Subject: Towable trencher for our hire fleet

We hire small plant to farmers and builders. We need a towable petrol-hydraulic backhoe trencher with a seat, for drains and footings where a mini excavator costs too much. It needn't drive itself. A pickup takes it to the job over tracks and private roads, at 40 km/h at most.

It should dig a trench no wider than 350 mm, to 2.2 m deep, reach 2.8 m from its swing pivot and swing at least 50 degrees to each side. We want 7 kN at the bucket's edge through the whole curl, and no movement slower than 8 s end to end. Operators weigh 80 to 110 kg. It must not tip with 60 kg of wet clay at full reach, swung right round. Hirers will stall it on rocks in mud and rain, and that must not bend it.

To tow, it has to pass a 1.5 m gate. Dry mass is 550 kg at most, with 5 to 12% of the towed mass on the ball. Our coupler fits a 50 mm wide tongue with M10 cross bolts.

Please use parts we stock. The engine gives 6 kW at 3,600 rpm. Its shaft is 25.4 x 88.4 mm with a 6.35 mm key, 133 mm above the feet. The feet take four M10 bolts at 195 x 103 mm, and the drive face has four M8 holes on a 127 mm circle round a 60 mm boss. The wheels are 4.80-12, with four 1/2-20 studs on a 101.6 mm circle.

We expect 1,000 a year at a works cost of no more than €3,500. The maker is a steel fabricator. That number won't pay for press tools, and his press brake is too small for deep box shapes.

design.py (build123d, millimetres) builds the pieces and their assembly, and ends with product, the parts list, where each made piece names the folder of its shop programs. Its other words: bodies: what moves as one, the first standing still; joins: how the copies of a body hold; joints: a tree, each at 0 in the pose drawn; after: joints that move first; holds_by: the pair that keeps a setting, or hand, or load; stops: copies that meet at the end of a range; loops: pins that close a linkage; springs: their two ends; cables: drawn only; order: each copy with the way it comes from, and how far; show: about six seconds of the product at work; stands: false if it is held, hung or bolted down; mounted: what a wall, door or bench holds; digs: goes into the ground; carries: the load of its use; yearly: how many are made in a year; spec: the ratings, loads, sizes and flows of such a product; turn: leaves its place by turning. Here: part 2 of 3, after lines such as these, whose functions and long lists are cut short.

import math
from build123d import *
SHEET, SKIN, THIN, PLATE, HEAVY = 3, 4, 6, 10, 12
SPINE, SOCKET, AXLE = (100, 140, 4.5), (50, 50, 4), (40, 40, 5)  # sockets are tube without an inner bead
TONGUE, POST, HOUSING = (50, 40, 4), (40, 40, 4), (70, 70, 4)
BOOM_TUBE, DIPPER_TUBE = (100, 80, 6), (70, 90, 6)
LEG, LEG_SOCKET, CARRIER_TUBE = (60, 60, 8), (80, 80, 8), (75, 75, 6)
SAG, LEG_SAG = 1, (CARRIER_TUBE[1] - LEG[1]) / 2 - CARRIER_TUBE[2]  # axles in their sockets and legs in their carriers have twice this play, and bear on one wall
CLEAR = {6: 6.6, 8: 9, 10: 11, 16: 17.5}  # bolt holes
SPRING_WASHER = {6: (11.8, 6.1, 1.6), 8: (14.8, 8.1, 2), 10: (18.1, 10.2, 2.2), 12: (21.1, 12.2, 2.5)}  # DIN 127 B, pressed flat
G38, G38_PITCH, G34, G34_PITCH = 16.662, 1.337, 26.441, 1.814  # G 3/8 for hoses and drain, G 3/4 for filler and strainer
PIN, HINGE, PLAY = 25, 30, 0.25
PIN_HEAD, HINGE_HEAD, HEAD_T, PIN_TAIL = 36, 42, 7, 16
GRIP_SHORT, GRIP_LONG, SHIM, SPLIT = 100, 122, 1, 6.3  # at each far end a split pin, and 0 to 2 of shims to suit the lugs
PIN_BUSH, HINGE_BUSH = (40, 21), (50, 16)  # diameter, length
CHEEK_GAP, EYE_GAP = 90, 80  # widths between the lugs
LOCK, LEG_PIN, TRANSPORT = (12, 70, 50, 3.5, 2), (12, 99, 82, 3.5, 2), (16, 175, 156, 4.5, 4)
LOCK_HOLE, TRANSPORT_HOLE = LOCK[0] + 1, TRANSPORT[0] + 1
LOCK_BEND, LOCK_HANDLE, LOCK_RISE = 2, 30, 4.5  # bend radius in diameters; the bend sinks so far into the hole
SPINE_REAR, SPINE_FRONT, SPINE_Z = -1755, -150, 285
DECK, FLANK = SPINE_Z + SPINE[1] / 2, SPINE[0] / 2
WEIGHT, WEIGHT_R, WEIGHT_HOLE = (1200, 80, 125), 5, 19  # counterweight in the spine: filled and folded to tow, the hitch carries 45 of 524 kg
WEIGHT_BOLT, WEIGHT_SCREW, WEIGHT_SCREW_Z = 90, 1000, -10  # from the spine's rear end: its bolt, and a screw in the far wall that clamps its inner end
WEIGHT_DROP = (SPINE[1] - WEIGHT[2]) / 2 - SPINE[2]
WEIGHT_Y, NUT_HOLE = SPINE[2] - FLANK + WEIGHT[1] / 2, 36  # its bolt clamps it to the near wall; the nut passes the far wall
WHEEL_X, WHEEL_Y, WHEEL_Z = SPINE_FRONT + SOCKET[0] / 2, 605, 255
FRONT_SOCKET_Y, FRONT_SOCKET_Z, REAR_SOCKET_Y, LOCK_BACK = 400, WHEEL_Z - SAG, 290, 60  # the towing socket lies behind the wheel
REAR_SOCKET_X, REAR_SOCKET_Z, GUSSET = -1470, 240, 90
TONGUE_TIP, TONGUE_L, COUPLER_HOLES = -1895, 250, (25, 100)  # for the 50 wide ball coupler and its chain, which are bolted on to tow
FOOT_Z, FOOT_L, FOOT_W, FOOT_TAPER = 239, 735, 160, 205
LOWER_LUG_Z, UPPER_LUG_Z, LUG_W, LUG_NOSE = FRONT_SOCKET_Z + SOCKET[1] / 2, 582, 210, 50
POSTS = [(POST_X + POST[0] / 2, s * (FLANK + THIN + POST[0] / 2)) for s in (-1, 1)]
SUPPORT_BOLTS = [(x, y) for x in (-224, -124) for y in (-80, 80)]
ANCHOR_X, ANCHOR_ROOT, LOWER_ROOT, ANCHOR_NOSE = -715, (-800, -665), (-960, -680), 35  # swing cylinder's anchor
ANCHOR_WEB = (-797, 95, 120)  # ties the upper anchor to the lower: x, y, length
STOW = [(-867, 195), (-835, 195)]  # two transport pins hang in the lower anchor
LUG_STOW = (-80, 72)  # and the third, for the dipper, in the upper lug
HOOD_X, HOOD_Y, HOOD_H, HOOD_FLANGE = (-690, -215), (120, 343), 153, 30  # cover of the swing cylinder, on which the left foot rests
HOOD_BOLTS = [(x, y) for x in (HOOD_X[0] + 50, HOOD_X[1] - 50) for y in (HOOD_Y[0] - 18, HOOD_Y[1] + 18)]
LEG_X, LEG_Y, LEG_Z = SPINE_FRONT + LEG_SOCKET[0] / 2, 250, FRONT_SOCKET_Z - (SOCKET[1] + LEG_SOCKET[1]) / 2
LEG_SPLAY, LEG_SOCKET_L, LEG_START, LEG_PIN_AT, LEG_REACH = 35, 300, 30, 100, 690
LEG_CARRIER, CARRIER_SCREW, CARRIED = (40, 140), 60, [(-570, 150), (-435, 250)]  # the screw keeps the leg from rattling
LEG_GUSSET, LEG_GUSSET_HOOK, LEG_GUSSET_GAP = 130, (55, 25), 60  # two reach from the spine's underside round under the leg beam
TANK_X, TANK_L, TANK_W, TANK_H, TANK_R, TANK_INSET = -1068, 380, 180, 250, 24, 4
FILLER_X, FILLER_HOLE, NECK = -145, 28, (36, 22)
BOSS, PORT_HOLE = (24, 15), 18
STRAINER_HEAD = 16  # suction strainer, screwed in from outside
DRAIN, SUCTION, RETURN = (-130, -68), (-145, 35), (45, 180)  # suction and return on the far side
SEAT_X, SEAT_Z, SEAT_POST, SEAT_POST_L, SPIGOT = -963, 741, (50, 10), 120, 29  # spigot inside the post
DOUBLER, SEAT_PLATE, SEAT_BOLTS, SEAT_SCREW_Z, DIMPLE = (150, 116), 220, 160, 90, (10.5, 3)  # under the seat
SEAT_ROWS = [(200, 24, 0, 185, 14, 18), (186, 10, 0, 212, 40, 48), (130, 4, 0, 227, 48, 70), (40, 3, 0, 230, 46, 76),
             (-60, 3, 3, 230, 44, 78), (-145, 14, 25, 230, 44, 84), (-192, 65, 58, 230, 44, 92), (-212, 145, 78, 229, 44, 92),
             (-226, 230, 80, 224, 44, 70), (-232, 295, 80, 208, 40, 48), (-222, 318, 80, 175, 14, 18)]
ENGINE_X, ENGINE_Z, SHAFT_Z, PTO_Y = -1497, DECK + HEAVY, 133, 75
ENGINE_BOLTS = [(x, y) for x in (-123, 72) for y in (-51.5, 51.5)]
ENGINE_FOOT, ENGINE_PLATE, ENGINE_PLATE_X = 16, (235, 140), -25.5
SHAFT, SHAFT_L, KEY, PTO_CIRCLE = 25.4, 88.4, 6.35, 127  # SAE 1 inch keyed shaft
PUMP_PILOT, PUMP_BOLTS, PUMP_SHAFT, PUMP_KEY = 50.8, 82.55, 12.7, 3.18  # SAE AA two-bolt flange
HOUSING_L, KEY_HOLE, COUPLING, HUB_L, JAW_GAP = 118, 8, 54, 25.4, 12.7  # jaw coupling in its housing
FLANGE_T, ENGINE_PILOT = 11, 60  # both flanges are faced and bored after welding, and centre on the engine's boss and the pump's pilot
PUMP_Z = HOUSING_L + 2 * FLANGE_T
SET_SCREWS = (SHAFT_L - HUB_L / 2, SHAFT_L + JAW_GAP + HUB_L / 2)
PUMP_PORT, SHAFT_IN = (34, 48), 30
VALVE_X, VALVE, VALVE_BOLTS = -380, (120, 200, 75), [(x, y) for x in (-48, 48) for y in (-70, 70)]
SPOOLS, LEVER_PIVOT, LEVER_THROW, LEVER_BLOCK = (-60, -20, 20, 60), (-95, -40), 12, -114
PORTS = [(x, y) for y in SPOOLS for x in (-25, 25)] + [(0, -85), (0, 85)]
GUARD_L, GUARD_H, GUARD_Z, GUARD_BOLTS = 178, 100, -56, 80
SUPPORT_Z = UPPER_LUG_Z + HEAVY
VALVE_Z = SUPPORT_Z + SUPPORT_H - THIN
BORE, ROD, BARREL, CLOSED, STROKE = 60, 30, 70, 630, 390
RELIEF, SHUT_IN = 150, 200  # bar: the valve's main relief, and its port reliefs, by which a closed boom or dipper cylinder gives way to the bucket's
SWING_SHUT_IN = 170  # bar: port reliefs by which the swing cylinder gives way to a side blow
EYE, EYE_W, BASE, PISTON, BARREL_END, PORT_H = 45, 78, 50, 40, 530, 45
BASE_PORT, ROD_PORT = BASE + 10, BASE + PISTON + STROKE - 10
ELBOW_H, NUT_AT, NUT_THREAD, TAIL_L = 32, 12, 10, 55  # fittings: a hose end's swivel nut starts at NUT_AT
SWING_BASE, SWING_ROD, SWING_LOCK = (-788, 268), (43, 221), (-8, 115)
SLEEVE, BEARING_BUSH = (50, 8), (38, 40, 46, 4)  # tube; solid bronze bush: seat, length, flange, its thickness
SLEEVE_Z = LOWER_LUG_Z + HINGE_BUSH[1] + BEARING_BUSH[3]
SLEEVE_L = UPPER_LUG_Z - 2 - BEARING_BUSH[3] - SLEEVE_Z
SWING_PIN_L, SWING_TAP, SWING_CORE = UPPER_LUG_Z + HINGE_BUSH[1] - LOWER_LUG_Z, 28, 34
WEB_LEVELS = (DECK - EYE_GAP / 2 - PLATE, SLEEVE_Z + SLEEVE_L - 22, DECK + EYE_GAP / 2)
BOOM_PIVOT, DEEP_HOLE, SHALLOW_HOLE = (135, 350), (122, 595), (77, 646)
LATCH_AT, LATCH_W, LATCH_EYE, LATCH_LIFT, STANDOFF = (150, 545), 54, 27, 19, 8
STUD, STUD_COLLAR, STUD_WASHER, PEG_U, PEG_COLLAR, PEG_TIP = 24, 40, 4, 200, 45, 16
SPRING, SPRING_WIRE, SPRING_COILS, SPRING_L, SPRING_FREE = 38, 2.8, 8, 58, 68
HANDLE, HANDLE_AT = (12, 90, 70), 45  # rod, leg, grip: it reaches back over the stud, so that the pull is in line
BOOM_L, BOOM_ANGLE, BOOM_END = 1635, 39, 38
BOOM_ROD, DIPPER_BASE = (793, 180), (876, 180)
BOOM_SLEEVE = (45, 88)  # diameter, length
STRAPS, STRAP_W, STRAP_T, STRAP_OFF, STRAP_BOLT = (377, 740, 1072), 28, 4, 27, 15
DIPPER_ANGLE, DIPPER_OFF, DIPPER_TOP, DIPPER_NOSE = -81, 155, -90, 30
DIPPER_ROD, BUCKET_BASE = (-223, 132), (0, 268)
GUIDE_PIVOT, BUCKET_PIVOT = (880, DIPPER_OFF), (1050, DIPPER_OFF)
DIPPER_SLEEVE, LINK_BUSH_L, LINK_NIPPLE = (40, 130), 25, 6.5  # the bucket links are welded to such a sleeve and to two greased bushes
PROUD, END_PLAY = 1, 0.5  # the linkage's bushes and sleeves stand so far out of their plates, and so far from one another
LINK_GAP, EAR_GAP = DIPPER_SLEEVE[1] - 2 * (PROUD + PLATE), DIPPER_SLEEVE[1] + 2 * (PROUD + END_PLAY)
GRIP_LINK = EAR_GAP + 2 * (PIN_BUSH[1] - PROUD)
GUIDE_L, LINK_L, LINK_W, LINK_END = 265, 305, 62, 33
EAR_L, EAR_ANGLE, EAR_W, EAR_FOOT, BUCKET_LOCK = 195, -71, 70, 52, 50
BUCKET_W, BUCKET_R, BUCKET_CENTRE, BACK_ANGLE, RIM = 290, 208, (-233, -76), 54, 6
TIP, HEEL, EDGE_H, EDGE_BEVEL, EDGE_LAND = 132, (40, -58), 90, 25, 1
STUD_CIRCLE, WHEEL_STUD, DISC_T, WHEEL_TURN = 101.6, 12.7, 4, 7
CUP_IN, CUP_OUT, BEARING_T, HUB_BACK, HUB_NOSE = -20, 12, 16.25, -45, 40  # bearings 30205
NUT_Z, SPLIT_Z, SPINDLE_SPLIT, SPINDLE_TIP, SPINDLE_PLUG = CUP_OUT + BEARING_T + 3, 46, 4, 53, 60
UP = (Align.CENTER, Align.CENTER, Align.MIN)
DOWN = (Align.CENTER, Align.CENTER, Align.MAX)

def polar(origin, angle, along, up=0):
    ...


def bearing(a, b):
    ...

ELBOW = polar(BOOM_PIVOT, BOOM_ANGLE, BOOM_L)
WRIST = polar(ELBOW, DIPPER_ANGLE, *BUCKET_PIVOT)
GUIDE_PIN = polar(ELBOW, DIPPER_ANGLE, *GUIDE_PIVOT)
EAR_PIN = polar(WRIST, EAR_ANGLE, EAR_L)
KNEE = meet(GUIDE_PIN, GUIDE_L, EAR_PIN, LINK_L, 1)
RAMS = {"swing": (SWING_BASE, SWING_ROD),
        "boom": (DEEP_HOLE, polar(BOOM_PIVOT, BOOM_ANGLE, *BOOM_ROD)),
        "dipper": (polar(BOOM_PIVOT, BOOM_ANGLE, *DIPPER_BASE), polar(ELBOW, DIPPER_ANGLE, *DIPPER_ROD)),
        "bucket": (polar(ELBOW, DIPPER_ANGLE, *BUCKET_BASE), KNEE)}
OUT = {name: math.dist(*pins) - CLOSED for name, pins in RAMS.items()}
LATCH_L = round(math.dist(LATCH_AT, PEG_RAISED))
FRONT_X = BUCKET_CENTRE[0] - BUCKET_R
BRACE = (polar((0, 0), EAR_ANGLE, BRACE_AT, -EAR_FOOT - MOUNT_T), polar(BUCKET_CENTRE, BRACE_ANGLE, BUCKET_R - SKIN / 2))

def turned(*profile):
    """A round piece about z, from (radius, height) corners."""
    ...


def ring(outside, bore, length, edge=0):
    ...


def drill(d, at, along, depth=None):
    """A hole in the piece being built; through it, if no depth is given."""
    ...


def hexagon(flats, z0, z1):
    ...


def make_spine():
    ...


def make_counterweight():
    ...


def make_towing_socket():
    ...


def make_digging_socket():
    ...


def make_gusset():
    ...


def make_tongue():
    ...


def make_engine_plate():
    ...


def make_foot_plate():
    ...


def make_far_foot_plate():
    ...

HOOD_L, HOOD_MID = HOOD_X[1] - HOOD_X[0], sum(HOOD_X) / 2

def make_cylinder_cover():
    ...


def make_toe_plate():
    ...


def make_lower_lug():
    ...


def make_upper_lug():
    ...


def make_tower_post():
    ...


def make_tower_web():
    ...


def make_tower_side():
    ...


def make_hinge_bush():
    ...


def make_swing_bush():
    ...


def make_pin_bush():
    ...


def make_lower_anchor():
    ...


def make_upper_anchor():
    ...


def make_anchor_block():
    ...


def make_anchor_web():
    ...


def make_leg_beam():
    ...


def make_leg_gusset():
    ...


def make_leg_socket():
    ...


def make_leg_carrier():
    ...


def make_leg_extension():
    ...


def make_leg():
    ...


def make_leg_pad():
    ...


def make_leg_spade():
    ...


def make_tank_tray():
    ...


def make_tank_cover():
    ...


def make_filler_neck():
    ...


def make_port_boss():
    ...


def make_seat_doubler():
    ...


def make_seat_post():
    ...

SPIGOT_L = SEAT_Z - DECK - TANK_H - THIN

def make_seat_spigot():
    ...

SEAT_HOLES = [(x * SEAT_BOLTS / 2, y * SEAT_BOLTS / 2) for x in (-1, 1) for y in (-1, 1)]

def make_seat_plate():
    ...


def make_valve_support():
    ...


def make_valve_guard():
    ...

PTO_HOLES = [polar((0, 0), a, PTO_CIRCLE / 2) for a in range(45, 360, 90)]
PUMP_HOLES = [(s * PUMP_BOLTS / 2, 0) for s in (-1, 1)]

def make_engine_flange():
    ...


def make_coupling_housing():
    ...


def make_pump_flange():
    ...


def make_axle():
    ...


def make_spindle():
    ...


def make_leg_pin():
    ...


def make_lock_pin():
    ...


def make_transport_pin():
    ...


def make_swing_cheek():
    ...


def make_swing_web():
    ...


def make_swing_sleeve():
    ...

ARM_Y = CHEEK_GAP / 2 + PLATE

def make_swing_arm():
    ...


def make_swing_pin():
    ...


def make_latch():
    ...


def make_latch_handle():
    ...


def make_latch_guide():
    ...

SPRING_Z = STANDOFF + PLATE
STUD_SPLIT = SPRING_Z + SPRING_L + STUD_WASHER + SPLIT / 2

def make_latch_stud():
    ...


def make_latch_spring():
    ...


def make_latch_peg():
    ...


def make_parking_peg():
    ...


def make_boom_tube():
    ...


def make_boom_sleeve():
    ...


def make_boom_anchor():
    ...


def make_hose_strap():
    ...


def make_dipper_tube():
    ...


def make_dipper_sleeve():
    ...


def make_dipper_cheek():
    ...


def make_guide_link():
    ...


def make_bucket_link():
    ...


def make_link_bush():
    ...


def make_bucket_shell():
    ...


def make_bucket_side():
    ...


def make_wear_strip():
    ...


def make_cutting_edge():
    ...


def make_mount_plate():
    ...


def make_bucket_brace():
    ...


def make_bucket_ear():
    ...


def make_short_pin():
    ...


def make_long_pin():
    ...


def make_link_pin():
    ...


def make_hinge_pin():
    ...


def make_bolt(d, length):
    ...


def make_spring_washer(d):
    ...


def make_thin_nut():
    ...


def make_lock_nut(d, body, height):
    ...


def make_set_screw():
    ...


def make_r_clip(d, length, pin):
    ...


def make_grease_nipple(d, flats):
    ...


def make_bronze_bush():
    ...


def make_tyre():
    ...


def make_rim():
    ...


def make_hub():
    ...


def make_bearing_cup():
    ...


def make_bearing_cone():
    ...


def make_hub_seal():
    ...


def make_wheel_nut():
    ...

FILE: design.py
def make_castle_nut():
    with BuildPart() as nut:
        add(hexagon(30, 0, 13))
        Cylinder(14, 19, align=UP)
        Hole(10)
        with Locations(*[Pos(0, 0, 19) * Rot(0, 0, a) for a in (0, 60, 120)]):
            Box(40, 4.5, 6.5, align=DOWN, mode=Mode.SUBTRACT)
    return nut.part

def make_split_pin(size, length, pin):
    """ISO 1234, along x through a pin on the z axis, with its legs opened."""
    d = size - 0.4
    with BuildPart() as split:
        with BuildSketch():
            with Locations((-pin / 2 - 0.9 * d, 0)):
                Circle(d)
                Circle(d / 2, mode=Mode.SUBTRACT)
            for s in (-1, 1):
                with Locations(Pos(pin / 2 + 1, s * d / 8) * Rot(0, 0, s * 55)):
                    Rectangle(length - pin, d / 2, align=(Align.MIN, Align.CENTER))
        extrude(amount=0.35 * d, both=True)
        with Locations(Pos(0.5, 0, 0) * Rot(0, 90, 0)):
            Cylinder(d / 2, pin + 3)
    return split.part


def make_dust_cap():
    return turned((25, -7), (26, -7), (26, 0), (29, 0), (29, 2), (26, 2), (25, 20), (20, 26), (0, 27), (0, 26), (19.5, 25), (24, 19.5), (25, 1))


# ---------------------------------------------------------------- bought: seat and engine
def make_seat():
    sections = []
    for x, z, lean, w, cushion, bolster in SEAT_ROWS:
        half = [(0.5 * w, 0), (0.86 * w, 0.18 * bolster), (w, 0.66 * bolster), (0.93 * w, bolster), (0.76 * w, 0.6 * bolster + 0.4 * cushion), (0.45 * w, cushion)]
        points = [(0, 0), *half, (0, cushion), *[(-y, h) for y, h in half[::-1]]]
        sections.append(Wire([Edge.make_spline([(Pos(x, 0, z) * Rot(0, lean, 0) * Pos(0, y, h)).position for y, h in points], periodic=True, parameters=list(range(15)))]))
    with BuildPart() as seat:
        add(Solid.make_loft(sections))
        Box(SEAT_PLATE - 20, SEAT_PLATE - 20, 22, align=UP)  # mounting pad of the pan
        with Locations(*SEAT_HOLES):
            Hole(4, 18)
    return seat.part


CYLINDER_LEAN = Pos(0, -8, SHAFT_Z) * Rot(0, -65, 0)


def make_engine_block():
    with BuildPart() as block:
        with BuildSketch(Plane.XZ.offset(8 - PTO_Y)):
            with Locations((0, SHAFT_Z + 12)):
                RectangleRounded(190, 180, 40)
            with Locations((-10, 35)):
                Rectangle(120, 50)
        extrude(amount=152)
        with Locations((ENGINE_PLATE_X, 0, 0)):
            Box(ENGINE_PLATE[0] - 8, ENGINE_PLATE[1] - 8, ENGINE_FOOT, align=UP)
        for at in ENGINE_BOLTS:
            drill(CLEAR[10], at, (0, 0, 1), ENGINE_FOOT)
        with Locations(CYLINDER_LEAN):
            Cylinder(46, 180, align=UP)
            with Locations(*[(0, 0, 112 + 10 * k) for k in range(7)]):
                Box(112, 116, 3)  # fins
            with Locations((0, 0, 195)):
                Box(104, 108, 36)  # head
            with Locations((0, 0, 228)):
                Box(76, 90, 32)  # valve cover
        with Locations((-170, -85, 205)):
            Box(44, 70, 60)  # carburettor
        with Locations((-165, 30, 255), (-60, -20, 230), (50, -20, 230)):
            Cylinder(15, 32, align=UP)  # exhaust stub, tank feet
        with Locations(Pos(85, 35, 85) * Rot(0, 55, 0), Pos(85, -50, 85) * Rot(0, 55, 0)):
            Cylinder(13, 36, align=UP)  # oil fillers
        with Locations(Plane((0, PTO_Y, SHAFT_Z), z_dir=(0, 1, 0))):
            Cylinder(76, 10, align=DOWN)
            Cylinder(ENGINE_PILOT / 2 - 0.02, 5, align=UP)
            Hole(SHAFT / 2 + 0.1, SHAFT_IN)
            with Locations(*PTO_HOLES):
                Hole(4, 20)
    return block.part


def make_engine_covers():
    with BuildPart() as covers:
        with BuildSketch(Plane.XZ.offset(85)):  # fan shroud
            with Locations((0, SHAFT_Z)):
                Circle(112)
                Rectangle(128, 130, rotation=155, align=(Align.MIN, Align.CENTER))
        extrude(amount=88)
        fillet(covers.faces().sort_by(Axis.Y)[0].edges(), 10)
        with Locations(Plane((0, -173, SHAFT_Z), x_dir=(1, 0, 0), z_dir=(0, -1, 0))):  # recoil starter
            add(turned((0, 0), (96, 0), (96, 6), (88, 8), (82, 34), (72, 40), (30, 40), (28, 43), (0, 43)))
            with PolarLocations(94, 4, start_angle=55):
                Cylinder(8, 6, align=UP)
                add(hexagon(10, 6, 12))  # its screws
            with Locations(Pos(*polar((0, 0), 20, 98), -8)):
                Cylinder(13, 20, align=UP)  # stop switch
                Box(20, 6, 28, align=UP)
            with PolarLocations(62, 16):
                with Locations((0, 0, 40)):
                    Box(44, 8, 14, mode=Mode.SUBTRACT)
            with Locations(Pos(-62, 78, 24) * Rot(0, 0, 38)):
                Box(16, 36, 16)
                with Locations((0, 22, 0)):
                    Box(64, 16, 18)  # starter grip
        with Locations((-172, -152, 145)):
            Box(84, 64, 150, align=UP)  # air cleaner elbow
        with Locations((-215, -188, 215), (-190, -188, 185)):
            Box(26, 14, 6)  # choke and fuel levers
        for x, y, z, size in ((-172, -130, 292, (120, 130, 76)), (-180, 15, 287, (130, 160, 84))):  # air cleaner, silencer
            with BuildPart(Pos(x, y, z)) as box:
                Box(*size, align=UP)
                fillet(box.edges().group_by(Axis.Z)[1] + box.edges().group_by(Axis.Z)[-1], 14)
        with Locations(*[(-180, 95, 305 + 12 * k) for k in range(4)]):
            Box(90, 6, 5, mode=Mode.SUBTRACT)  # louvres of the heat shield
        add(make_engine_block(), mode=Mode.SUBTRACT)
    return covers.part


def make_engine_tank():
    with BuildPart() as tank:
        with Locations((-3, -85, 262)):
            Box(206, 206, 116, align=UP)
        fillet(tank.edges().group_by(Axis.Z)[1] + tank.edges().group_by(Axis.Z)[-1], 20)
        with BuildSketch(Plane.XY.offset(296)):
            with Locations((-3, -85)):
                RectangleRounded(214, 214, 24)
        extrude(amount=4)  # seam
        with Locations((-3, -70, 378)):
            Cylinder(32, 14, align=UP)  # cap
    return tank.part


def keyed_shaft(d, key, start, end, seat):
    with BuildPart() as shaft:
        with Locations((0, 0, start)):
            Cylinder(d / 2, end - start, align=UP)
        with Locations((0, d / 2, seat)):
            Box(key, key, HUB_L, mode=Mode.SUBTRACT)
    return shaft.part


def make_key(size):
    with BuildPart() as key:
        Box(size, size, HUB_L - 0.4)
    return key.part


def jaws(start, grow=0):
    with BuildSketch() as fingers:
        with PolarLocations(0, 3, start_angle=start):
            Polygon((12 - grow, -2.5 - grow), (30, -10 - grow), (30, 10 + grow), (12 - grow, 2.5 + grow), align=None)
        Circle(COUPLING / 2 + grow, mode=Mode.INTERSECT)
    return fingers.sketch


def make_coupling_hub(bore, key, start):
    with BuildPart() as hub:
        Cylinder(COUPLING / 2, HUB_L)
        with BuildSketch(Plane.XY.offset(HUB_L / 2)):
            add(jaws(start))
        extrude(amount=JAW_GAP - 0.8)
        drill(bore + 0.03, (0, 0, 0), (0, 0, 1), HUB_L / 2)
        with Locations((0, bore / 2, 0)):
            Box(key, key + 0.3, HUB_L, mode=Mode.SUBTRACT)
        drill(6, (0, COUPLING / 2, 0), (0, 1, 0), COUPLING / 2)
    return hub.part


def make_spider():
    with BuildPart() as spider:
        with BuildSketch():
            Circle(COUPLING / 2 - 0.5)
            add([jaws(30), jaws(90)], mode=Mode.SUBTRACT)
        extrude(amount=JAW_GAP)
    return spider.part

# ---------------------------------------------------------------- bought: hydraulics
def make_pump():
    with BuildPart() as pump:
        with BuildSketch():
            SlotOverall(PUMP_BOLTS + 24, 26)
            Circle(36)
        extrude(amount=PLATE)
        with BuildSketch(Plane.XY.offset(PLATE)):
            RectangleRounded(58, 2 * PUMP_PORT[0], 12)
        extrude(amount=64)
        Cylinder(PUMP_PILOT / 2 - 0.02, 6, align=DOWN)
        Hole(PUMP_SHAFT / 2 + 0.05, SHAFT_IN)
        with Locations(*PUMP_HOLES):
            Hole(10.3 / 2)
        for s in (-1, 1):
            drill(G38, (0, s * PUMP_PORT[0], PUMP_PORT[1]), (0, 1, 0), 14)
    return pump.part


def make_valve():
    length, width, height = VALVE
    with BuildPart() as valve:
        Box(*VALVE, align=DOWN)
        with Locations((-length / 2, 0, -12)):
            Box(-LEVER_BLOCK - length / 2, width - 30, height - 12, align=(Align.MAX, Align.CENTER, Align.MAX))
        with Locations(*[Pos(length / 2, y, LEVER_PIVOT[1] + 5) * Rot(0, 90, 0) for y in SPOOLS]):
            Cylinder(17, 58, align=UP)  # caps of the centring springs
        with Locations(*[(LEVER_PIVOT[0], y, LEVER_PIVOT[1]) for y in SPOOLS]):
            Cylinder(10.1, 16.2, rotation=(90, 0, 0), mode=Mode.SUBTRACT)
            with Locations(Rot(0, -LEVER_THROW, 0), Rot(0, 0, 0), Rot(0, LEVER_THROW, 0)):
                Box(10, 10.4, 40, align=UP, mode=Mode.SUBTRACT)
        with Locations(*VALVE_BOLTS):
            Hole(5, 20)
        with Locations(*[(*at, -height) for at in PORTS]):
            Hole(G38 / 2, 14)
        for s in (-1, 1):
            drill(8, (LEVER_BLOCK, s * GUARD_BOLTS / 2, GUARD_Z), (1, 0, 0), 16)
    return valve.part


def make_lever():
    with BuildPart() as lever:
        Cylinder(10, 16, rotation=(90, 0, 0))
        add(turned((0, 0), (5, 0), (5, 204), (7, 204), (9.5, 224), (7, 229), (0, 230)))
    return lever.part


def cylinder_eye(x):
    with BuildPart() as eye:
        with Locations(Location((x, 0, 0), (90, 0, 0))):
            Cylinder(EYE / 2, EYE_W)
    return eye.part

def make_barrel():
    gland = BASE + PISTON + STROKE
    with BuildPart() as barrel:
        with Locations(Rot(0, 90, 0)):
            add(turned((0, 14), (20, 14), (BARREL / 2, 30), (BARREL / 2, BARREL_END - 2), (BARREL / 2 - 2, BARREL_END), (0, BARREL_END)))
        add(cylinder_eye(0))
        with Locations((BASE_PORT, 0, 0), (ROD_PORT, 0, 0)):
            Cylinder(13, PORT_H, align=UP)
            drill(G38, (0, 0, PORT_H), (0, 0, 1), 13)
            Cylinder(4, PORT_H, align=UP, mode=Mode.SUBTRACT)
        with Locations(Rot(0, 90, 0)):
            add(turned((0, BASE), (BORE / 2, BASE), (BORE / 2, gland), (ROD / 2 + 0.05, gland), (ROD / 2 + 0.05, BARREL_END), (0, BARREL_END)), mode=Mode.SUBTRACT)
        drill(PIN + 0.2, (0, 0, 0), (0, 1, 0))
    return barrel.part


def make_piston_rod():
    with BuildPart() as rod:
        with Locations(Rot(0, 90, 0)):
            add(turned((0, BASE), (BORE / 2 - 0.05, BASE), (BORE / 2 - 0.05, BASE + PISTON), (ROD / 2, BASE + PISTON), (ROD / 2, CLOSED), (0, CLOSED)))
        add(cylinder_eye(CLOSED))
        drill(PIN + 0.2, (CLOSED, 0, 0), (0, 1, 0))
    return rod.part


def port_fitting(elbow, *nose):
    """A G 3/8 port stud with its hexagon, and a nose of (radius, height) corners, straight or turned to +x."""
    with BuildPart() as fitting:
        Cylinder(G38 / 2, 12, align=DOWN)
        add(hexagon(22, 0, 9))
        if elbow:
            Cylinder(9, ELBOW_H + 10, align=UP)
        with Locations(Pos(0, 0, ELBOW_H) * Rot(0, 90, 0) if elbow else Pos()):
            add(turned((0, 0), *nose, (0, nose[-1][1])))
            Cylinder(5, TAIL_L, align=UP, mode=Mode.SUBTRACT)
        drill(10, (0, 0, 0), (0, 0, 1), ELBOW_H + 5)
    return fitting.part


STUD_NOSE = [(G38 / 2, 0), (G38 / 2, NUT_AT + NUT_THREAD)]
TAIL_NOSE = [(7, 0), (7, 22), (12.5, 24), (12.5, TAIL_L)]  # with the hose's end and its clip


def make_hose_end():
    """The swivel nut turns on the crimped ferrule, so the hose doesn't twist. They are drawn as one."""
    with BuildPart() as end:
        add(hexagon(22, 0, 16))
        add(turned((0, 16), (6, 16), (6, 19), (9, 21), (9, TAIL_L - NUT_AT), (0, TAIL_L - NUT_AT)))
        Cylinder(G38 / 2, NUT_THREAD, align=UP, mode=Mode.SUBTRACT)
        Hole(3)
    return end.part


def make_strainer():
    with BuildPart() as strainer:
        add(turned((0, -120), (11, -120), (11, -14), (G34 / 2, -14), (G34 / 2, 0), (0, 0)))
        add(hexagon(32, 0, STRAINER_HEAD))
        drill(G38, (0, 0, STRAINER_HEAD), (0, 0, 1), 14)
        drill(14, (0, 0, 0), (0, 0, 1), 115)
        with Locations((0, 0, -72)):
            Box(8, 30, 80, mode=Mode.SUBTRACT)  # windows of the gauze
    return strainer.part


FILTER_OUT, FILTER_IN = 48, 32  # return filter behind the reservoir


def make_filter():
    with BuildPart() as head:
        Cylinder(G38 / 2, 12, align=DOWN)
        add(hexagon(22, 0, 20))
        with Locations((0, 0, FILTER_OUT)):
            Box(2 * FILTER_IN, 40, 56)
            with Locations(Rot(-90, 0, 0)):
                add(turned((0, 20), (40, 20), (40, 28), (38, 30), (38, 120), (30, 128), (0, 128)))  # spin-on can
        drill(G38, (FILTER_IN, 0, FILTER_OUT), (1, 0, 0), 14)
        drill(10, (0, 0, 0), (0, 0, 1), FILTER_OUT + 5)
        drill(10, (FILTER_IN, 0, FILTER_OUT), (1, 0, 0), FILTER_IN)
    return head.part


def make_filler_plug():
    return turned((0, -190), (2.5, -190), (2.5, -14), (G34 / 2, -14), (G34 / 2, 0), (17, 0), (17, 12), (13, 20), (0, 22))


def make_drain_plug():
    with BuildPart() as plug:
        Cylinder(G38 / 2, 12, align=DOWN)
        Cylinder(11, 3, align=UP)
        add(hexagon(8, -4.5, 3), mode=Mode.SUBTRACT)
    return plug.part


# ---------------------------------------------------------------- places
def upright(at, angle=0):
    """A frame in the arm's plane: x along, y up, z toward the near side."""
    return Pos(at[0], 0, at[1]) * Rot(90, 0, 0) * Rot(0, 0, angle)


def pair(frame, gap, t):
    """Two plates either side of a gap, the near one first."""
    return [frame * Pos(0, 0, gap / 2), frame * Pos(0, 0, -gap / 2 - t)]


def facing(frame, z):
    """Two round pieces that point away from each other."""
    return [frame * Pos(0, 0, z), frame * Rot(180, 0, 0) * Pos(0, 0, z)]


FLIP, TO_FAR, TO_NEAR, X_UP = Rot(180, 0, 0), Rot(-90, 0, 0), Rot(90, 0, 0), Rot(0, -90, 0)
SIDES = [Rot(0, 0, -90), Rot(0, 0, 90)]  # x to the near side, to the far side
PLANE, BOOM, DIPPER = upright((0, 0)), upright(BOOM_PIVOT, BOOM_ANGLE), upright(ELBOW, DIPPER_ANGLE)
BUCKET, EARS = upright(WRIST), upright(WRIST, EAR_ANGLE)
GUIDES, LINKS = upright(GUIDE_PIN, bearing(GUIDE_PIN, KNEE)), upright(EAR_PIN, bearing(EAR_PIN, KNEE))
TANK, SEAT, ENGINE = Pos(TANK_X, 0, DECK), Pos(SEAT_X, 0, SEAT_Z), Pos(ENGINE_X, 0, ENGINE_Z)
PTO, VALVE_AT = ENGINE * Pos(0, PTO_Y, SHAFT_Z) * TO_FAR, Pos(VALVE_X, 0, VALVE_Z)
AXLES = [Pos(WHEEL_X, 0, WHEEL_Z) * s for s in SIDES]
HUBS = [Pos(WHEEL_X, s * WHEEL_Y, WHEEL_Z) * turn * Rot(0, 0, WHEEL_TURN) for s, turn in ((-1, TO_NEAR), (1, TO_FAR))]
BEARINGS = [hub * at for hub in HUBS for at in (Pos(0, 0, CUP_IN) * FLIP, Pos(0, 0, CUP_OUT))]
REAR_SOCKETS = [Pos(REAR_SOCKET_X, 0, REAR_SOCKET_Z) * s for s in SIDES]
RAM_AT = [Pos(*SWING_BASE, DECK) * Rot(0, 0, bearing(*RAMS["swing"])) * TO_FAR,
          *[upright(RAMS[name][0], bearing(*RAMS[name])) * TO_FAR for name in ("boom", "dipper", "bucket")]]
TANK_PORTS = [TANK * Pos(*DRAIN) * FLIP, *[TANK * Pos(x, TANK_W / 2, z) * TO_FAR for x, z in (SUCTION, RETURN)]]
STRAINER, FILTER = TANK_PORTS[1] * Pos(0, 0, NECK[1]), TANK_PORTS[2] * Pos(0, 0, BOSS[1])
LATCH = Pos(LATCH_AT[0], ARM_Y, LATCH_AT[1]) * TO_FAR * Rot(0, 0, 90)
# middles of the pins: z toward the head, x along the clip
SHORT_PINS = [Pos(*SWING_BASE, DECK) * Rot(0, 0, 180), Pos(*SWING_ROD, DECK) * Rot(0, 0, -90), BOOM * Pos(*BOOM_ROD) * Rot(0, 0, -90), BOOM * Pos(*DIPPER_BASE) * Rot(0, 0, -90)]
LONG_PINS = [upright(DEEP_HOLE), DIPPER * Pos(*DIPPER_ROD), DIPPER * Pos(*BUCKET_BASE)]
LINK_PINS = [GUIDES, GUIDES * Pos(GUIDE_L, 0), EARS, EARS * Pos(EAR_L, 0) * Rot(0, 0, 180)]
HINGE_PINS = [upright(BOOM_PIVOT, 180), DIPPER]
PINS = [(at, grip) for places, grip in ((SHORT_PINS, GRIP_SHORT), (LONG_PINS, GRIP_LONG), (LINK_PINS, GRIP_LINK), (HINGE_PINS, GRIP_LONG)) for at in places]
PIN_HEADS = [at * Pos(0, 0, grip / 2) for at, grip in PINS]
PIN_SHIMS = [at * Pos(0, 0, -grip / 2 - SHIM) for at, grip in PINS]
PIN_CLIPS = [at * Pos(0, 0, -SPLIT / 2) for at in PIN_SHIMS]
LINK_BUSHES = facing(LINKS * Pos(LINK_L, 0), EYE_GAP / 2)
LOCK_PINS = [at * Pos(FRONT_SOCKET_Y - LOCK_BACK, 0, SOCKET[1] / 2 - SAG - LOCK_RISE) * Rot(0, 0, 180) for at in AXLES]
STOWED = [Pos(*at, DECK - EYE_GAP / 2 - LOCK_RISE) * Rot(0, 0, 90) for at in STOW] + [Pos(*LUG_STOW, UPPER_LUG_Z + HEAVY - LOCK_RISE) * Rot(0, 0, 90)]
HOOD, WEIGHT_SCREW_AT = Pos(HOOD_MID, 0, FOOT_Z + THIN) * Rot(0, 0, 90) * TO_NEAR, Pos(SPINE_REAR + WEIGHT_SCREW, 0, SPINE_Z + WEIGHT_SCREW_Z) * TO_FAR
WEIGHT_FACE = WEIGHT_Y + WEIGHT[1] / 2
LEG_BEAM = Pos(LEG_X, 0, LEG_Z) * SIDES[1]
LEG_SOCKETS = [LEG_BEAM * turn * Pos(LEG_Y, 0, 0) * Rot(0, 0, -LEG_SPLAY) for turn in (Rot(0, 180, 0), Pos())]
CARRIERS = [Pos(*at, FOOT_Z - CARRIER_TUBE[1] / 2) * Rot(0, 0, 180) * turn for at, turn in zip(CARRIED, (TO_FAR, TO_NEAR))]
LEGS = [at * Pos(0, 0, -LEG_SAG) * turn for at, turn in zip(CARRIERS, (Pos(), FLIP))]
FEET = [at * Pos(LEG_REACH, 0, 0) for at in LEGS]
LEG_PINS = [Pos(0, 0, (LEG_PIN[0] - LOCK_HOLE) / 2) * at * Pos(LEG_PIN_AT, 0, CARRIER_TUBE[1] / 2) * Rot(0, 0, turn) for at, turn in zip(CARRIERS, (90, -90))]
PUMP_PORTS = [PTO * Pos(0, s * PUMP_PORT[0], PUMP_Z + PUMP_PORT[1]) * Rot(-90 * s, 0, 0) for s in (-1, 1)]
ELBOWS = [at * Pos(x, 0, PORT_H) * Rot(0, 0, turn) for at, turns in zip(RAM_AT, ((180, 180), (0, 180), (180, 180), (180, 180)))
          for x, turn in zip((BASE_PORT, ROD_PORT), turns)] + [PUMP_PORTS[0] * Rot(0, 0, -50)]
SUCTION_ELBOWS = [PUMP_PORTS[1], STRAINER * Pos(0, 0, STRAINER_HEAD) * Rot(0, 0, 180)]
ADAPTERS = [VALVE_AT * Pos(*at, -VALVE[2]) * FLIP for at in PORTS] + [FILTER * Pos(FILTER_IN, 0, FILTER_OUT) * Rot(0, 90, 0)]
HOSE_ENDS = [at * Pos(NUT_AT, 0, ELBOW_H) * Rot(0, 90, 0) for at in ELBOWS] + [at * Pos(0, 0, NUT_AT) for at in ADAPTERS]
# screws in tapped holes, by their seats, each on a spring washer; those on engine and pump, and the set screws, also get thread locker
SCREWS = {"Seat": (8, 25, [SEAT * Pos(*at) * FLIP for at in SEAT_HOLES]),
          "Engine": (10, 30, [ENGINE * Pos(*at, ENGINE_FOOT) for at in ENGINE_BOLTS]),
          "Flange": (8, 25, [PTO * Pos(*at, FLANGE_T) for at in PTO_HOLES]),
          "Pump": (10, 25, [PTO * Pos(*at, PUMP_Z + PLATE) for at in PUMP_HOLES]),
          "Valve": (10, 25, [VALVE_AT * Pos(*at, THIN) for at in VALVE_BOLTS]),
          "Guard": (8, 16, [VALVE_AT * Pos(LEVER_BLOCK - SHEET, s * GUARD_BOLTS / 2, GUARD_Z) * X_UP for s in (-1, 1)]),
          "Swing": (12, 25, facing(Pos(0, 0, LOWER_LUG_Z + SWING_PIN_L / 2), SWING_PIN_L / 2 + 3)),
          "Strap": (6, 12, [BOOM * Pos(x, -BOOM_TUBE[0] / 2 - STRAP_T, STRAP_BOLT) * TO_NEAR for x in STRAPS])}
SEAT_SCREW = SEAT * Pos(0, 0, SEAT_SCREW_Z - SPIGOT_L) * TO_FAR


def copies(piece, places):
    return [at * piece for at in places]


def bolts(name):
    d, length, seats = SCREWS[name]
    return copies(make_bolt(d, length), [at * Pos(0, 0, SPRING_WASHER[d][2]) for at in seats])


def washers(name):
    d, _, seats = SCREWS[name]
    return copies(make_spring_washer(d), seats)


if __name__ == "__main__":
    assembly = Compound(children=[
        Pos(SPINE_REAR, 0, SPINE_Z) * make_spine(),  # Spine-1
        AXLES[1] * Pos(0, 0, -SAG) * make_towing_socket(),  # Towing socket-1
        LEG_BEAM * make_leg_beam(),  # Leg beam-1
        *copies(make_leg_gusset(), pair(upright((SPINE_FRONT, DECK - SPINE[1]), 180), LEG_GUSSET_GAP, PLATE)),  # Leg gusset
        *copies(make_leg_socket(), LEG_SOCKETS),  # Leg socket
        *copies(make_leg_carrier(), CARRIERS),  # Leg carrier
        *copies(make_digging_socket(), REAR_SOCKETS),  # Digging socket
        *copies(make_gusset(), [at * Pos(FLANK, THIN / 2, SOCKET[1] / 2) * TO_NEAR for at in REAR_SOCKETS]
                + [Pos(REAR_SOCKET_X + SOCKET[0] / 2, s * FLANK, REAR_SOCKET_Z - 10) * turn * Pos(0, 0, -THIN / 2) for s, turn in ((-1, FLIP), (1, Pos()))]),  # Gusset
        Pos(TONGUE_TIP, 0, DECK + TONGUE[1] / 2) * make_tongue(),  # Tongue-1
        Pos(ENGINE_X, 0, DECK) * make_engine_plate(),  # Engine plate-1
        Pos(SPINE_FRONT, -FLANK, FOOT_Z + THIN) * FLIP * make_foot_plate(),  # Foot plate-1
        Pos(SPINE_FRONT, FLANK, FOOT_Z) * make_far_foot_plate(),  # Far foot plate-1
        HOOD * make_cylinder_cover(),  # Cylinder cover-1
        HOOD * Pos(0, HOOD_H, HOOD_L / 2 - PLATE) * make_toe_plate(),  # Toe plate-1
        *copies(make_bolt(8, 20), [Pos(*at, FOOT_Z + THIN + SHEET) for at in HOOD_BOLTS]),  # Cover bolt
        *copies(make_lock_nut(8, 6.8, 9.2), [Pos(*at, FOOT_Z) * FLIP for at in HOOD_BOLTS]),  # Cover nut
        Pos(0, 0, LOWER_LUG_Z) * make_lower_lug(),  # Lower lug-1
        Pos(0, 0, UPPER_LUG_Z) * make_upper_lug(),  # Upper lug-1
        *copies(make_tower_post(), [Pos(*at, LOWER_LUG_Z + HEAVY) * X_UP for at in POSTS]),  # Tower post
        *copies(make_tower_side(), pair(upright((0, DECK)), SPINE[0], THIN)),  # Tower side
        Pos(SPINE_FRONT, 0, UPPER_LUG_Z) * Rot(0, 90, 0) * make_tower_web(),  # Tower web-1
        *copies(make_swing_bush(), [Pos(0, 0, LOWER_LUG_Z), Pos(0, 0, UPPER_LUG_Z)]),  # Swing bush
        *copies(make_hinge_bush(), facing(BOOM, CHEEK_GAP / 2)),  # Hinge bush
        Pos(0, 0, DECK - EYE_GAP / 2 - PLATE) * make_lower_anchor(),  # Lower anchor-1
        Pos(ANCHOR_X, 0, DECK) * X_UP * make_anchor_block(),  # Anchor block-1
        Pos(0, 0, DECK + EYE_GAP / 2) * make_upper_anchor(),  # Upper anchor-1

        Pos(*ANCHOR_WEB[:2], DECK) * Rot(0, 0, 90) * TO_NEAR * make_anchor_web(),  # Anchor web-1
        TANK * TO_NEAR * make_tank_tray(),  # Tank tray-1
        TANK * Rot(0, 0, 90) * TO_NEAR * make_tank_cover(),  # Tank cover-1
        TANK * Pos(FILLER_X, 0, TANK_H) * make_filler_neck(),  # Filler neck-1
        TANK_PORTS[1] * make_filler_neck(),  # Strainer boss-1
        *copies(make_port_boss(), TANK_PORTS[::2]),  # Port boss
        Pos(SEAT_X, 0, DECK + TANK_H) * make_seat_doubler(),  # Seat doubler-1
        SEAT * Pos(0, 0, -SPIGOT_L) * make_seat_post(),  # Seat post-1
        SEAT * Pos(0, 0, -SPIGOT_L) * make_seat_spigot(),  # Seat spigot-1
        SEAT * make_seat_plate(),  # Seat plate-1
        SEAT * Pos(0, 0, PLATE) * make_seat(),  # Seat-1
        *washers("Seat"),  # Seat spring washer
        *bolts("Seat"),  # Seat bolt
        SEAT_SCREW * Pos(0, 0, SPIGOT / 2 - DIMPLE[1] + 20) * make_bolt(10, 20),  # Seat screw-1
        SEAT_SCREW * Pos(0, 0, SEAT_POST[0] / 2) * make_thin_nut(),  # Seat nut-1
        TANK * Pos(FILLER_X, 0, TANK_H + NECK[1]) * make_filler_plug(),  # Filler plug-1
        TANK_PORTS[0] * Pos(0, 0, BOSS[1]) * ring(21, 17, 1.5),  # Sealing ring-1
        TANK_PORTS[0] * Pos(0, 0, BOSS[1] + 1.5) * make_drain_plug(),  # Drain plug-1
        FILTER * make_filter(),  # Return filter-1
        STRAINER * make_strainer(),  # Strainer-1
        Pos(SPINE_REAR, WEIGHT_Y, SPINE_Z - WEIGHT_DROP) * make_counterweight(),  # Counterweight-1
        Pos(SPINE_REAR + WEIGHT_BOLT, -FLANK, SPINE_Z) * TO_NEAR * make_bolt(16, 120),  # Weight bolt-1

        Pos(SPINE_REAR + WEIGHT_BOLT, WEIGHT_FACE, SPINE_Z) * TO_FAR * ring(30, 17, 3),  # Weight washer-1
        Pos(SPINE_REAR + WEIGHT_BOLT, WEIGHT_FACE + 3, SPINE_Z) * TO_FAR * make_lock_nut(16, 14.8, 19.6),  # Weight nut-1
        WEIGHT_SCREW_AT * Pos(0, 0, WEIGHT_FACE + 25) * make_bolt(10, 25),  # Weight screw-1
        WEIGHT_SCREW_AT * Pos(0, 0, FLANK) * make_thin_nut(),  # Weight screw nut-1

        *copies(make_leg_extension(), LEGS),  # Leg extension
        *copies(make_leg(), [at * Rot(0, 90, 0) for at in FEET]),  # Leg
        *copies(make_leg_pad(), [at * Pos(0, 0, -LEG_Z) for at in FEET]),  # Leg pad
        *copies(make_leg_spade(), [at * Pos(LEG[0] / 2 - PLATE, 0, -LEG_Z) * Rot(0, 90, 0) for at in FEET]),  # Leg spade
        *copies(make_bolt(10, 16), [at * Pos(CARRIER_SCREW, 0, LEG[1] / 2 - LEG_SAG + 16) for at in CARRIERS]),  # Carrier screw
        *copies(make_thin_nut(), [at * Pos(CARRIER_SCREW, 0, CARRIER_TUBE[1] / 2) for at in CARRIERS]),  # Carrier nut
        *copies(make_leg_pin(), LEG_PINS),  # Leg pin
        *copies(make_r_clip(3.2, 60, LEG_PIN[0]), [at * Pos(0, 0, -LEG_PIN[2]) * Rot(0, 0, 180) for at in LEG_PINS]),  # Leg clip

        *copies(make_axle(), AXLES),  # Axle
        *copies(make_spindle(), HUBS),  # Spindle
        *copies(make_lock_pin(), LOCK_PINS),  # Lock pin
        *copies(make_transport_pin(), STOWED),  # Transport pin
        *copies(make_r_clip(3.2, 60, LOCK[0]), [at * Pos(0, 0, -LOCK[2]) for at in LOCK_PINS]),  # Lock clip
        *copies(make_r_clip(4, 78, TRANSPORT[0]), [at * Pos(0, 0, -TRANSPORT[2]) for at in STOWED]),  # Transport clip
        *copies(make_hub(), HUBS),  # Hub
        *copies(make_bearing_cup(), BEARINGS),  # Bearing cup
        *copies(make_bearing_cone(), BEARINGS),  # Bearing cone
        *copies(make_hub_seal(), [at * Pos(0, 0, HUB_BACK) for at in HUBS]),  # Hub seal
        *copies(ring(37, 21, 3), [at * Pos(0, 0, NUT_Z - 3) for at in HUBS]),  # Spindle washer
        *copies(make_castle_nut(), [at * Pos(0, 0, NUT_Z) for at in HUBS]),  # Castle nut
        *copies(make_split_pin(SPINDLE_SPLIT, 36, 28), [at * Pos(0, 0, SPLIT_Z) for at in HUBS]),  # Spindle split pin
        *copies(make_dust_cap(), [at * Pos(0, 0, HUB_NOSE) for at in HUBS]),  # Dust cap
        *copies(make_rim(), HUBS),  # Rim
        *copies(make_tyre(), HUBS),  # Tyre
        *copies(make_wheel_nut(), [at * Rot(0, 0, a) * Pos(STUD_CIRCLE / 2, 0, DISC_T) for at in HUBS for a in range(0, 360, 90)]),  # Wheel nut

        ENGINE * make_engine_block(),  # Engine block-1
        ENGINE * make_engine_covers(),  # Engine covers-1
        ENGINE * make_engine_tank(),  # Engine tank-1
        PTO * keyed_shaft(SHAFT, KEY, -SHAFT_IN, SHAFT_L, SET_SCREWS[0]),  # Engine shaft-1
        *washers("Engine"),  # Engine spring washer
        *bolts("Engine"),  # Engine bolt
        PTO * Pos(0, SHAFT / 2, SET_SCREWS[0]) * make_key(KEY),  # Engine key-1
        PTO * Pos(0, 0, SET_SCREWS[0]) * make_coupling_hub(SHAFT, KEY, 30),  # Engine hub-1
        PTO * Pos(0, 0, SHAFT_L) * make_spider(),  # Spider-1
        PTO * Pos(0, 0, SET_SCREWS[1]) * Rot(0, 180, 0) * make_coupling_hub(PUMP_SHAFT, PUMP_KEY, 90),  # Pump hub-1
        PTO * Pos(0, PUMP_SHAFT / 2, SET_SCREWS[1]) * make_key(PUMP_KEY),  # Pump key-1
        *copies(make_set_screw(), [PTO * Pos(0, size / 2 + 10, z) * TO_FAR for size, z in zip((SHAFT + KEY, PUMP_SHAFT + PUMP_KEY), SET_SCREWS)]),  # Set screw
        PTO * Pos(0, 0, FLANGE_T) * FLIP * make_engine_flange(),  # Engine flange-1
        PTO * X_UP * make_coupling_housing(),  # Coupling housing-1
        PTO * Pos(0, 0, PUMP_Z - FLANGE_T) * make_pump_flange(),  # Pump flange-1
        *washers("Flange"),  # Flange spring washer
        *bolts("Flange"),  # Flange bolt
        PTO * Pos(0, 0, PUMP_Z) * make_pump(),  # Pump-1
        PTO * keyed_shaft(PUMP_SHAFT, PUMP_KEY, SHAFT_L + JAW_GAP, PUMP_Z + SHAFT_IN, SET_SCREWS[1]),  # Pump shaft-1
        *washers("Pump"),  # Pump spring washer
        *bolts("Pump"),  # Pump bolt

        upright((0, SUPPORT_Z)) * make_valve_support(),  # Valve support-1
        *copies(make_bolt(10, 35), [Pos(*at, SUPPORT_Z + THIN) for at in SUPPORT_BOLTS]),  # Support bolt
        *copies(make_lock_nut(10, 8.4, 11.4), [Pos(*at, UPPER_LUG_Z) * FLIP for at in SUPPORT_BOLTS]),  # Support nut
        VALVE_AT * make_valve(),  # Valve-1
        *copies(make_lever(), [VALVE_AT * Pos(LEVER_PIVOT[0], y, LEVER_PIVOT[1]) for y in SPOOLS]),  # Lever
        *washers("Valve"),  # Valve spring washer
        *bolts("Valve"),  # Valve bolt
        VALVE_AT * Pos(LEVER_BLOCK, 0, GUARD_Z) * make_valve_guard(),  # Valve guard-1
        *washers("Guard"),  # Guard spring washer
        *bolts("Guard"),  # Guard bolt

        Pos(0, 0, SLEEVE_Z) * make_swing_sleeve(),  # Swing sleeve-1
        *copies(make_swing_web(), [Pos(0, 0, z) for z in WEB_LEVELS]),  # Swing web
        *copies(make_swing_cheek(), pair(PLANE, CHEEK_GAP, PLATE)),  # Swing cheek
        *copies(make_swing_arm(), pair(Pos(0, 0, DECK), EYE_GAP, PLATE)),  # Swing arm
        *copies(make_pin_bush(), [at for frame in (upright(DEEP_HOLE), upright(SHALLOW_HOLE)) for at in facing(frame, EYE_GAP / 2)]),  # Pin bush
        *copies(make_bronze_bush(), facing(Pos(0, 0, SLEEVE_Z + SLEEVE_L / 2), SLEEVE_L / 2)),  # Bronze bush
        Pos(0, 0, LOWER_LUG_Z) * make_swing_pin(),  # Swing pin-1
        *copies(ring(37, 13, 3), facing(Pos(0, 0, LOWER_LUG_Z + SWING_PIN_L / 2), SWING_PIN_L / 2)),  # Swing washer
        *washers("Swing"),  # Swing spring washer
        *bolts("Swing"),  # Swing bolt
        LATCH * make_latch_stud(),  # Latch stud-1
        LATCH * Pos(LATCH_L, 0) * make_parking_peg(),  # Parking peg-1
        LATCH * Pos(0, 0, STANDOFF) * make_latch(),  # Latch-1
        LATCH * Pos(0, 0, SPRING_Z) * make_latch_guide(),  # Latch guide-1
        LATCH * Pos(HANDLE_AT, 0, SPRING_Z + HANDLE[1]) * Rot(0, 0, 180) * make_latch_handle(),  # Latch handle-1
        LATCH * Pos(0, 0, SPRING_Z) * make_latch_spring(),  # Latch spring-1
        LATCH * Pos(0, 0, SPRING_Z + SPRING_L) * ring(44, 25, STUD_WASHER),  # Latch washer-1

        BOOM * make_boom_tube(),  # Boom tube-1
        *copies(make_boom_sleeve(), [BOOM * Pos(x, 0, -BOOM_SLEEVE[1] / 2) for x in (0, BOOM_L)]),  # Boom sleeve
        *copies(make_boom_anchor(), pair(BOOM, EYE_GAP, PLATE)),  # Boom anchor
        BOOM * Pos(PEG_U, 0, -BOOM_TUBE[1] / 2) * FLIP * make_latch_peg(),  # Latch peg-1
        *copies(make_hose_strap(), [BOOM * Pos(x, 0) * X_UP for x in STRAPS]),  # Hose strap
        *washers("Strap"),  # Strap spring washer
        *bolts("Strap"),  # Strap bolt
        DIPPER * Pos(0, DIPPER_OFF) * make_dipper_tube(),  # Dipper tube-1
        *copies(make_dipper_sleeve(), [DIPPER * Pos(*at, -DIPPER_SLEEVE[1] / 2) for at in (GUIDE_PIVOT, BUCKET_PIVOT)]),  # Dipper sleeve
        *copies(make_dipper_cheek(), pair(DIPPER, CHEEK_GAP, THIN)),  # Dipper cheek
        *copies(make_hinge_bush(), facing(DIPPER, CHEEK_GAP / 2)),  # Dipper hinge bush
        *copies(make_pin_bush(), [at for frame in LONG_PINS[1:] for at in facing(frame, EYE_GAP / 2)]),  # Dipper pin bush
        *copies(make_guide_link(), pair(GUIDES, EAR_GAP, PLATE)),  # Guide link
        *copies(make_pin_bush(), [at for frame in LINK_PINS[:2] for at in facing(frame, EAR_GAP / 2 - PROUD)]),  # Guide bush
        *copies(make_bucket_link(), pair(LINKS, LINK_GAP, PLATE)),  # Bucket link
        LINKS * Pos(0, 0, -DIPPER_SLEEVE[1] / 2) * make_dipper_sleeve(),  # Link spacer-1
        *copies(make_link_bush(), LINK_BUSHES),  # Link bush
        BUCKET * make_bucket_shell(),  # Bucket shell-1
        *copies(make_bucket_side(), pair(BUCKET, BUCKET_W, SKIN)),  # Bucket side
        *copies(make_wear_strip(), pair(BUCKET, BUCKET_W + 2 * SKIN, THIN)),  # Wear strip
        BUCKET * Plane((FRONT_X - RIM + 1, TIP, 0), x_dir=(0, 0, 1), z_dir=(1, 0, 0)).location * make_cutting_edge(),  # Cutting edge-1
        EARS * Pos(0, -EAR_FOOT) * TO_NEAR * make_mount_plate(),  # Mount plate-1
        BUCKET * Pos(*BRACE[0]) * Rot(0, 0, bearing(*BRACE)) * TO_NEAR * make_bucket_brace(),  # Bucket brace-1
        *copies(make_bucket_ear(), pair(EARS, EAR_GAP, PLATE)),  # Bucket ear
        *copies(make_pin_bush(), [at for frame in LINK_PINS[2:] for at in facing(frame, EAR_GAP / 2 - PROUD)]),  # Ear bush

        *copies(make_barrel(), RAM_AT),  # Cylinder barrel
        *copies(make_piston_rod(), [at * Pos(out, 0, 0) for at, out in zip(RAM_AT, OUT.values())]),  # Cylinder rod
        *copies(make_short_pin(), PIN_HEADS[:4]),  # Short pin
        *copies(make_long_pin(), PIN_HEADS[4:7]),  # Long pin
        *copies(make_link_pin(), PIN_HEADS[7:-2]),  # Link pin
        *copies(make_hinge_pin(), PIN_HEADS[-2:]),  # Hinge pin
        *copies(ring(35, PIN, SHIM), PIN_SHIMS[:-2]),  # Shim
        *copies(ring(42, HINGE, SHIM), PIN_SHIMS[-2:]),  # Hinge shim
        *copies(make_split_pin(SPLIT, 45, PIN), PIN_CLIPS[:4] + PIN_CLIPS[5:-2] + [LATCH * Pos(0, 0, STUD_SPLIT)]),  # Split pin
        PIN_CLIPS[4] * make_r_clip(5, 97, PIN - PLAY),  # Depth clip-1
        *copies(make_split_pin(SPLIT, 50, HINGE), PIN_CLIPS[-2:]),  # Hinge split pin
        *copies(make_grease_nipple(10, 11), [at * Pos(0, 0, HEAD_T) for at in PIN_HEADS]),  # Grease nipple

        *copies(make_grease_nipple(6, 7), [Pos(-SLEEVE[0] / 2, 0, SLEEVE_Z + SLEEVE_L / 2) * X_UP]
                + [at * Pos(PIN_BUSH[0] / 2, 0, LINK_NIPPLE) * Rot(0, 90, 0) for at in LINK_BUSHES]),  # Bush nipple
        *copies(port_fitting(True, *STUD_NOSE), ELBOWS),  # Hose elbow
        *copies(port_fitting(True, *TAIL_NOSE), SUCTION_ELBOWS),  # Suction elbow
        *copies(port_fitting(False, *STUD_NOSE), ADAPTERS),  # Hose adapter
        *copies(make_hose_end(), HOSE_ENDS),  # Hose end
    ])


# ---------------------------------------------------------------- product
def named(piece, *numbers):
    return [f"{piece}-{n}" for n in numbers]


def point(place, *at):
    return tuple((place * Pos(*at)).position)


def way(place, *along):
    return tuple((place * Pos(*along)).position - place.position)


def xz(at):
    return (at[0], 0, at[1])


def made(names, material, finish):
    return {name: {"folder": name.lower().replace(" ", "_"), "material": material, "finish": finish} for name in names.split(", ")}


def bought(name, material, finish, grams=None, threads=(), **more):
    return {"bought": name, "material": material, "finish": finish, **({"grams": grams} if grams else {}), **({"threads": list(threads)} if threads else {}), **more}


def thread(male, d, pitch, start, along, length):
    return {"male": male, "d": d, "pitch": pitch, "from": tuple(Vector(start)), "to": tuple(Vector(start) + Vector(along) * length)}


def port(start, along):
    return thread(False, G38, G38_PITCH, start, along, 13)


X, Y, Z, BACK, NEAR, BELOW = (1, 0, 0), (0, 1, 0), (0, 0, 1), (-1, 0, 0), (0, -1, 0), (0, 0, -1)
GREY, BLACK, ZINC, S355, S235 = "#767676 paint", "#262626 paint", "zinc steel", "structural steel S355", "mild steel S235"
STUD_G38, STUD_G34 = [thread(True, G38, G38_PITCH, (0, 0, 0), BELOW, 12)], [thread(True, G34, G34_PITCH, (0, 0, 0), BELOW, 14)]
MOTOR = "petrol engine 301 cc, 6 kW at 3600 rpm, recoil start, shaft 25.4 x 88.4"
RAM = f"hydraulic cylinder {BORE}/{ROD} x {STROKE}, cross tubes for 25 mm pins, 210 bar"
SPOOL_VALVE = f"hydraulic monoblock valve, 4 spring-centred spools, open centre, 40 L/min, relief {RELIEF} bar, anti-cavitation port reliefs {SHUT_IN} bar on the boom and dipper spools and {SWING_SHUT_IN} bar on the swing spool"
GEAR_PUMP = "hydraulic gear pump 2.85 cm3/rev, 10.2 L/min at 3600 rpm, 200 bar, clockwise, SAE AA flange"
JAW_COUPLING = "jaw coupling L095, bores 25.4 and 12.7"
WHEEL, ROLLERS = "trailer wheel with tyre 4.80-12, 4 holes on 101.6", "tapered wheel bearing, size 30205"

PIECES = {
    **made("Spine, Towing socket, Leg beam, Leg gusset, Leg socket, Leg carrier, Digging socket, Gusset, Tongue, Engine plate, Foot plate, Far foot plate, Lower lug, Upper lug, Tower post, Tower side, Tower web, "
           "Lower anchor, Upper anchor, Anchor block, Anchor web, Seat doubler, Seat post, Seat spigot, Seat plate, Axle, Leg extension, Leg, Leg pad, Leg spade, "
           "Swing sleeve, Swing web, Swing cheek, Swing arm, Latch, Latch guide, Latch stud, Parking peg, Guide link, Bucket link, Engine flange, Pump flange, Coupling housing", S355, GREY),
    **made("Tank tray, Tank cover, Filler neck, Port boss, Counterweight, Valve support, Cylinder cover, Toe plate, Latch handle", S235, GREY),
    **made("Boom tube, Boom sleeve, Boom anchor, Latch peg, Dipper tube, Dipper sleeve, Dipper cheek, Bucket shell, Bucket side, Mount plate, Bucket brace, Bucket ear", S355, BLACK),
    **made("Wear strip, Cutting edge", "wear steel 450 HB", BLACK),
    **made("Valve guard", S235, BLACK),
    **made("Hinge bush, Swing bush, Pin bush, Link bush", S355, GREY),
    **{name: {"folder": folder, "material": material, "finish": finish} for name, folder, material, finish in (
        ("Dipper hinge bush", "hinge_bush", S355, BLACK), ("Dipper pin bush", "pin_bush", S355, BLACK), ("Ear bush", "pin_bush", S355, BLACK),
        ("Guide bush", "pin_bush", S355, GREY), ("Link spacer", "dipper_sleeve", S355, GREY), ("Strainer boss", "filler_neck", S235, GREY))},
    **made("Spindle", S355, "steel"),
    **made("Hose strap, Lock pin, Leg pin", S235, ZINC),
    **made("Short pin, Long pin, Link pin, Hinge pin, Transport pin", "alloy steel 42CrMo4", ZINC),
    **made("Swing pin", "alloy steel 42CrMo4", "ground steel"),
    **made("Latch spring", "stainless steel 304", "steel"),
